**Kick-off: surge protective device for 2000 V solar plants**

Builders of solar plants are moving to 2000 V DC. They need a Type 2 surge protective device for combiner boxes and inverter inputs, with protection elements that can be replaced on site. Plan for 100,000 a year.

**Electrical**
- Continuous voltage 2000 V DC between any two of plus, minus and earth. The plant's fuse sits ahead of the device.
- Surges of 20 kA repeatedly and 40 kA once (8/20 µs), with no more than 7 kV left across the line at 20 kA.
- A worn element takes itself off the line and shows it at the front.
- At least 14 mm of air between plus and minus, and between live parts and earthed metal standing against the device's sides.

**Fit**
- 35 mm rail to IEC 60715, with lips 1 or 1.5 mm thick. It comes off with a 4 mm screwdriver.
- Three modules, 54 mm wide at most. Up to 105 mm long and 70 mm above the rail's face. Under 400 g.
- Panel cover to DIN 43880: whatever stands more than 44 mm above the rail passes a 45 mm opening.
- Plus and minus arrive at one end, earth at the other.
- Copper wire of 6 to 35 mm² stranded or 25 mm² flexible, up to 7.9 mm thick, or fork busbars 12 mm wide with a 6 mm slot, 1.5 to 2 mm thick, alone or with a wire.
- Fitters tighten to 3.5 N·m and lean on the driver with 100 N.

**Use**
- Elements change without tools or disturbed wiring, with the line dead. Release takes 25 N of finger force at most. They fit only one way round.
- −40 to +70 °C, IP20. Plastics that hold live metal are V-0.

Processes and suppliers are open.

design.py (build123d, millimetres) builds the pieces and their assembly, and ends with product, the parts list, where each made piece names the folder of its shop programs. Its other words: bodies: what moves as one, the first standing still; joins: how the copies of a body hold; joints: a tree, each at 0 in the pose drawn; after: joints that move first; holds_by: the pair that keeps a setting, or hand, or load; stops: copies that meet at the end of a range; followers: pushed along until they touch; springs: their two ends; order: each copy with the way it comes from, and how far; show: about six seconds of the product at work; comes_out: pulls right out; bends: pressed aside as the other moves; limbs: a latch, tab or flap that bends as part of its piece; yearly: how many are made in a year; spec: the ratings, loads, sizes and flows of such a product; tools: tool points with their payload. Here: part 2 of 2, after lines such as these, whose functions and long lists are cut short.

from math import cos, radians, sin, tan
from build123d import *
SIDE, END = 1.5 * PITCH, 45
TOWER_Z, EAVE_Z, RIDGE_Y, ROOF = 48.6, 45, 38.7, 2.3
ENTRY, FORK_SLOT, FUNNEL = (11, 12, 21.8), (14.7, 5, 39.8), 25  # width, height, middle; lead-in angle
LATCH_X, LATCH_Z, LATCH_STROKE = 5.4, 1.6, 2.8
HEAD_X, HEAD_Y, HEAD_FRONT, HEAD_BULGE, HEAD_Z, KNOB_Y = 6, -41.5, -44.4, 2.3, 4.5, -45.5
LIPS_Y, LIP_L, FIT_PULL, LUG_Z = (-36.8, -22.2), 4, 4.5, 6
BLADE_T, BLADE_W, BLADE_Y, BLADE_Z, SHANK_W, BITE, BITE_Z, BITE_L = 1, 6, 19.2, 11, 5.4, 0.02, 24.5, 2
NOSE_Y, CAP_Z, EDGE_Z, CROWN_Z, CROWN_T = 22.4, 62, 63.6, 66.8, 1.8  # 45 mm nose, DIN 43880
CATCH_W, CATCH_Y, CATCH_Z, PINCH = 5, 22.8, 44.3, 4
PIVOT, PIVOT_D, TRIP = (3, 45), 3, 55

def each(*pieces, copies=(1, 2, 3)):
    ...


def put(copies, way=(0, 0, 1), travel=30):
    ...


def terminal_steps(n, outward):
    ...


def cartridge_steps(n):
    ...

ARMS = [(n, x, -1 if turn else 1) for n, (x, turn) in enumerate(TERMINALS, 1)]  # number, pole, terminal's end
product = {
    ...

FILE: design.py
    "order": [
        {"put": ["Chassis-1"]},
        {"group": "catch", "steps": [{"put": ["Rail latch-1"]}, put(["Latch spring-1"])]},
        # The spring goes against its seat first, and is squeezed by FIT_PULL as the latch passes the lips
        {"put": ["@catch"], "path": [[0, -FIT_PULL, 0], [0, 0, -10]]},
        {"group": "star", "steps": [{"put": ["Star bar-1"]}, put(each("Socket clip", copies=(4, 5, 6)))]},
        put(["@star"], travel=40),
        *[{"group": f"terminal {n}", "steps": terminal_steps(n, end)} for n, x, end in ARMS],
        *[put([f"@terminal {n}"], travel=40) for n, x, end in ARMS],
        put(["Shell-1"], travel=50),
        *[step for n, x, end in ARMS for step in cartridge_steps(n)],
        *[put([f"@cartridge {n}"], travel=60) for n, x, end in ARMS],
    ],
    "show": [
        {"move": {"latch": LATCH_STROKE}, "seconds": 0.4},
        {"move": {"latch": 0}, "seconds": 0.2},
        {"move": {"screw 2": 2160}, "seconds": 1.5},
        {"move": {"trip 3": TRIP}, "seconds": 0.5},
        {"move": {"near tongue 3": PINCH, "far tongue 3": PINCH}, "seconds": 0.5},
        {"move": {"pull 3": TOWER_Z - BLADE_Z + 3}, "seconds": 1.5},
        {"move": {"trip 3": 0}, "seconds": 0.2},
        {"move": {"pull 3": 0}, "seconds": 1.2},
        {"move": {"near tongue 3": 0, "far tongue 3": 0}, "seconds": 0.2},
    ],
    "spec": {
        "mates": [["Chassis-1", "DIN foot"]] + [["Shell-1", "comb terminal", [x, end * END, ENTRY[2]], [0, end, 0]] for n, x, end in ARMS],
        "loads": [{"joint": "screw 2", "newton_metres": 3.5}],
        # Both tongues are pinched to free a cartridge
        "swap": {"pull": [0, 0, 1], "grip": "Sleeve-3", "release": "near tongue 3", "live": False, "tools": False},
        "volts": 2000, "amps": 0.0001, "hz": 0, "ka": 20, "surge_ka": 40, "watts_lost": 0.2, "cooling": "AN", "ip": 20,
        "size": [2 * SIDE, END - HEAD_FRONT + HEAD_BULGE, CROWN_Z], "grams": 360,
    },
}
